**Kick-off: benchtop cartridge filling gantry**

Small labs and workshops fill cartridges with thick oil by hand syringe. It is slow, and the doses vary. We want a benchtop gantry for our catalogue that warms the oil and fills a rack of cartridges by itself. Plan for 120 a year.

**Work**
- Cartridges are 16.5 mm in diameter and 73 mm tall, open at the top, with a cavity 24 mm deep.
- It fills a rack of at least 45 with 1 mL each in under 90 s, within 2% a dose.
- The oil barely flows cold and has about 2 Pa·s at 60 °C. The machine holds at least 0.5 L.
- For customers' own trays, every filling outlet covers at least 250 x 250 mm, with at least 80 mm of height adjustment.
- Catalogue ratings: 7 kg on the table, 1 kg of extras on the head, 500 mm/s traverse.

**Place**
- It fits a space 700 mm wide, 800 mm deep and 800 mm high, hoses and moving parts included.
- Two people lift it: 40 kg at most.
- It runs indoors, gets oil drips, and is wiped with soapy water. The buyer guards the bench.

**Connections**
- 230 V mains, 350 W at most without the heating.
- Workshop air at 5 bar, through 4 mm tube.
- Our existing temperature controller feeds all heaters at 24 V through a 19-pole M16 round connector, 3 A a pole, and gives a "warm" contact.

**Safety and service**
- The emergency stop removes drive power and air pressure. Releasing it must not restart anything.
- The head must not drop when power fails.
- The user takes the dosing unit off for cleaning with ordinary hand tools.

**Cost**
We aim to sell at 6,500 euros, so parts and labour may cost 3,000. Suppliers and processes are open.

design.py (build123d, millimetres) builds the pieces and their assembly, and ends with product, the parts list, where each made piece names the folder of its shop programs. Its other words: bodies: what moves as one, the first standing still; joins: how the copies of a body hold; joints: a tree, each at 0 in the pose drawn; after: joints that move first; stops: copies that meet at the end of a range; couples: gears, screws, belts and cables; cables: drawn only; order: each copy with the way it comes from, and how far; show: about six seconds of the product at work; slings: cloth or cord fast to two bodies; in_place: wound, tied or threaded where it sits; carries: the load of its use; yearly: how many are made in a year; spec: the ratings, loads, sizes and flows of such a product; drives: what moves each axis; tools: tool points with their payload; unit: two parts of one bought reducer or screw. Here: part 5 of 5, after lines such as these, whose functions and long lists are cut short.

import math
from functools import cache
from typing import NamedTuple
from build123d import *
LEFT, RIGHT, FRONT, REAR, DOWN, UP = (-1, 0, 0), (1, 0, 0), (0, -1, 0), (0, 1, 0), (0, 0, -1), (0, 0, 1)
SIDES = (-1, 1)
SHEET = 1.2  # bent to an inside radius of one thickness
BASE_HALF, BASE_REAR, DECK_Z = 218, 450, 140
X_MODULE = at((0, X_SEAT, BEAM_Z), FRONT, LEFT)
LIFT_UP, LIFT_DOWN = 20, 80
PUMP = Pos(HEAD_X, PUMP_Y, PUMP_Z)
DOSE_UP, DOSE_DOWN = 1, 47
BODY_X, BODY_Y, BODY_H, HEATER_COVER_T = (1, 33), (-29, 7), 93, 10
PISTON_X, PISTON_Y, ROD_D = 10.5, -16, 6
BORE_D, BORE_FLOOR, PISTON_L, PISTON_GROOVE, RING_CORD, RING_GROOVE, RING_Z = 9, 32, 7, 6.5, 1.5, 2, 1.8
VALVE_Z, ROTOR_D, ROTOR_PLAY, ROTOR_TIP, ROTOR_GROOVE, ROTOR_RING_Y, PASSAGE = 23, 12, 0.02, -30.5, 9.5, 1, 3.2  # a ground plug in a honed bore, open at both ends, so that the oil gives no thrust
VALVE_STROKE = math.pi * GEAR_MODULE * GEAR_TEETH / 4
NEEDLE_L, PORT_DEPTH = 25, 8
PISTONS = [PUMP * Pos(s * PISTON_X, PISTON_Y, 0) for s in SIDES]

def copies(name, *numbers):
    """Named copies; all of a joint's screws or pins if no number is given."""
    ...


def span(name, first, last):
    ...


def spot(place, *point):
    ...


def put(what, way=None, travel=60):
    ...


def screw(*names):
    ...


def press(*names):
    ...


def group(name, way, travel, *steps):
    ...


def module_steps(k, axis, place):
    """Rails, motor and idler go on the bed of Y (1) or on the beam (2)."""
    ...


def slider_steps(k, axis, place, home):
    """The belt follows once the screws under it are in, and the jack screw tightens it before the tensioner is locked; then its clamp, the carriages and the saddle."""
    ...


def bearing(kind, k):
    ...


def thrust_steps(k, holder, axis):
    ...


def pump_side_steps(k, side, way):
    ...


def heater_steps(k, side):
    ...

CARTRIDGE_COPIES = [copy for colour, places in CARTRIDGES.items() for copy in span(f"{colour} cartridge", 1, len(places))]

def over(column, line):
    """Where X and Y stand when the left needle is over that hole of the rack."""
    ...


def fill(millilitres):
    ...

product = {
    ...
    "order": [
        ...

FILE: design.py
        *group("rear panel", REAR, 60, put("Rear panel-1"), put(span("Clinch nut", 5, 6), RIGHT, 15), put(span("Clinch nut", 7, 8), LEFT, 15), put(span("Clinch nut", 9, 12), FRONT, 15),
               put(["Mains inlet-1", "Conduit gland-1", "X cable gland-1", *span("Air bulkhead", 1, 4)], REAR, 40), put(["Fan-1", *span("Rear socket", 1, 2)], FRONT, 40), *screw("Inlet screw"), put([*span("Fan screw", 1, 4), *span("Rear socket nut", 1, 2)], REAR, 20),
               put([*span("Inlet nut", 1, 2), "Conduit nut-1", "X gland nut-1", *span("Air bulkhead nut", 1, 4)], FRONT, 35), *screw("Panel earth screw"), put("Earth terminal-2", FRONT, 15), put("Earth nut-1", FRONT, 15)),
        *screw("Left rear screw", "Right rear screw"),
        put("Y front cap-1", FRONT, 20), *screw("Front cap screw"), *group("rear cap", REAR, 30, put("Y rear cap-1"), put("Belt axis sensor-1", FRONT, 20), *screw("Y sensor screw")), *screw("Rear cap screw"),
        put("Y cover-1", UP), *screw("Front cover screw", "Rear cover screw"), put("Table plate-1", UP), *screw("Table screw"), put("Riser-1", UP), *screw("Riser screw"),
        *group("tray", UP, 40, put("Tray-1"), put(span("Rack pin", 1, 2), UP, 20), *screw("Rack pin screw")), *screw("Tray screw"),
        *group("rack", UP, 40, put("Rack base-1"), put(span("Corner standoff", 1, 4) + span("Middle standoff", 1, 2), UP), put(span("Rack foot", 1, 4), DOWN, 20), *screw("Rack foot screw", "Rack base screw"),
               put("Foam layer-1", UP, 80), put("Foam layer-2", UP, 80), put("Rack top-1", UP), *screw("Rack top screw"), put(CARTRIDGE_COPIES, UP, 90)),
        put("Post-1", LEFT), put("Post-2", RIGHT), *screw("Left post screw", "Right post screw"),
        *group("bridge", UP, 60, put("Beam-1"), put("Grommet-3", REAR, 20), *module_steps(2, "X", X_MODULE), *slider_steps(2, "X", X_MODULE, -1), put("Left end block-1", LEFT, 40),
               *group("right end", RIGHT, 40, put("Right end block-1"), put("Belt axis sensor-2", LEFT, 20), *screw("X sensor screw")), *screw("Left end screw", "Right end screw"), put("Beam cover-1", FRONT, 30), *screw("Beam cover screw")),
        *screw("Bridge screw"), put(span("End cap", 1, 2), UP, 20), *screw("End cap screw"), put("Conduit clip-1", REAR, 20), put("Conduit clip-2", UP, 20), *screw("Clip screw", "Top clip screw"),
        *group("Z bed", FRONT, 40, put("Z base-1"), *press("Z rail pin", "Z foot dowel", "Z plate dowel"), put(span("Z rail", 1, 2), FRONT, 20), *screw("Z rail screw"), put("Z foot block-1", FRONT, 20), *screw("Z foot screw"), put(bearing("Tail", 1), UP, 12)), *screw("Wing screw"),
        *group("Z slide", UP, 240, put(["Z ball screw-1", "Z ball nut-1"]), put("Z saddle-1", UP, 130), *screw("Z nut screw"), put("Buffer-5", DOWN, 20), put(["Buffer-6", "Z flag-1"], UP, 20)),
        put(span("Z carriage", 1, 2), UP, 130), *screw("Z carriage screw"),
        *group("Z bearing", UP, 60, *thrust_steps(1, "Z bearing block-1", "Z")), *press("Z top dowel"), *screw("Z top screw"), put("Lock nut-1", UP, 40), put("Coupling-1", UP, 40), put("Z motor plate-1", UP, 20), *screw("Z plate screw"),
        put(["Z motor-1", "Z motor shaft-1"], UP, 40), *screw("Z motor screw"),
        *group("chain bracket", REAR, 30, put("Chain bracket-1"), put([*span("Heater socket", 1, 2), "Signal socket-1", "Motor socket-1"], RIGHT, 20), put(span("Heater socket nut", 1, 4), LEFT, 20)), *screw("Bracket screw"),
        put(["Drag chain-1", "Chain end-1"], REAR, 80), *screw("Chain foot screw", "Chain head screw"), put("Slide plate-1", FRONT, 30), *screw("Slide screw"),
        *group("pump", FRONT, 60, put("Pump plate-1"), *press("Pump rail pin", "Tail shelf dowel", "Motor shelf dowel", "Body dowel"), put(span("Pump rail", 1, 2), FRONT, 20), *screw("Pump rail screw"), put(span("Pump carriage", 1, 2), UP, 110),
               put("Tail shelf-1", FRONT, 30), *screw("Tail shelf screw"), put(bearing("Tail", 2), UP, 12), put("Heat break-1", FRONT, 40),
               *group("valve drive", RIGHT, 80, put(["Air cylinder-1", "Cylinder slide-1"]), *group("adjuster", RIGHT, 25, put("Stroke adjuster-1"), put("Adjuster nut-1", LEFT, 20)), put(span("Air fitting", 1, 2), DOWN, 20),
                      *group("rack and link", REAR, 30, put("Rack link-1"), put("Valve rack-1", FRONT, 30), *screw("Valve rack screw")), *screw("Link screw"), put("Valve bracket-1", FRONT, 30), *screw("Cylinder screw")),
               *screw("Valve bracket screw"), put("Lead block-1", RIGHT, 20), *screw("Lead block screw"),
               *group("push block", UP, 170, put("Push block-1"), put(["Pump ball screw-1", "Pump ball nut-1"], UP, 120), *screw("Pump nut screw"), put("Pump flag-1", UP, 20)), put(copies("Push block screw"), FRONT, 50),
               *pump_side_steps(2, "Right", RIGHT), *pump_side_steps(1, "Left", LEFT), *screw("Body screw"), put(span("Plunger screw", 1, 2), UP, 25), *heater_steps(1, "Left"), *heater_steps(2, "Right"), *screw("Heater cover screw"),
               *group("pump bearing", UP, 60, *thrust_steps(2, "Bearing shelf-1", "Pump")), *press("Bearing shelf dowel"), *screw("Bearing shelf screw"), put("Lock nut-2", UP, 40), put("Coupling-2", UP, 40),
               put("Motor shelf-1", UP, 20), *screw("Motor shelf screw"), put("Grommet-4", UP, 20), put(["Pump motor-1", "Pump motor shaft-1"], UP, 40), *screw("Pump motor screw"), {"put": span("Cable tie", 1, 2), "in_place": "tied"}),
        *screw("Pump screw"), put([*span("Heater plug", 1, 2), "Signal plug-1", "Motor plug-1"], LEFT, 20),
        *group("pot shelf", REAR, 30, put("Pot shelf-1"), put(span("Lid nut", 1, 4), DOWN, 15), put("Rubber pad-1", DOWN, 10)), *screw("Pot shelf screw"), put("Oil pot-1", UP, 110), {"put": ["Pot heater-1"], "in_place": "wound"},
        *group("lid", UP, 110, put("Pot lid-1"), put("Pot regulator-1", UP, 20), put(["Relief valve-1", "Pot probe-1", "Filler cap-1"], UP, 100), put(span("Pot union", 1, 2), UP, 30), put(span("Pot union nut", 1, 2), DOWN, 20),
               put(span("Dip tube", 1, 2), DOWN, 20), put("Lid ring-1", DOWN, 100)),
        put(span("Lid screw", 1, 4), UP, 25), put("Pot plug-1", REAR, 20),
        {"put": span("Deck", 1, 2), "path": [[0, 0, SHEET + 0.3], [0, -BASE_REAR - 10, 0]]}, *screw("Deck screw"),
    ],
    "show": [{"move": {"z": LIFT_UP / 2}, "seconds": 0.3}, {"move": over(7, 0), "seconds": 0.8}, *fill(1), {"move": over(2, 4), "seconds": 0.9}, *fill(2),
             {"move": {"valve": VALVE_STROKE}, "seconds": 0.3}, {"move": {"dose": 0, "x": 0, "y": 0, "z": 0}, "seconds": 1.3}, {"move": {"valve": 0}, "seconds": 0.3}],
    "carries": [{"on": ["Tray-1"], "newtons": 70}],
    "spec": {"grams": 32000, "volts": 230, "watts": 350, "hot": {"Heater-1": 70, "Heater-2": 70, "Pot heater-1": 70},
             "work": [{"drive": "dose", "by": "motor", "out": "dose", "travel": DOSE_UP + DOSE_DOWN, "newtons": 130, "rated": 650}],
             "loads": [{"in": "Oil pot-1", "bar": 2}],
             "flows": [flow for s, piston in zip(SIDES, PISTONS) for flow in (
                 {"of": "oil", "bar": 6, "in": spot(piston, 0, 0, BORE_FLOOR + 5), "out": spot(piston, 0, 0, 2 - NEEDLE_L), "open": {"valve": 0}, "shut": {"valve": VALVE_STROKE}, "bore": 1.5},
                 {"of": "oil", "bar": 2, "in": spot(PUMP, s * (BODY_X[1] + 10), PISTON_Y, VALVE_Z), "out": spot(piston, 0, 0, BORE_FLOOR + 5), "open": {"valve": VALVE_STROKE}, "shut": {"valve": 0}, "bore": 3})]},
}
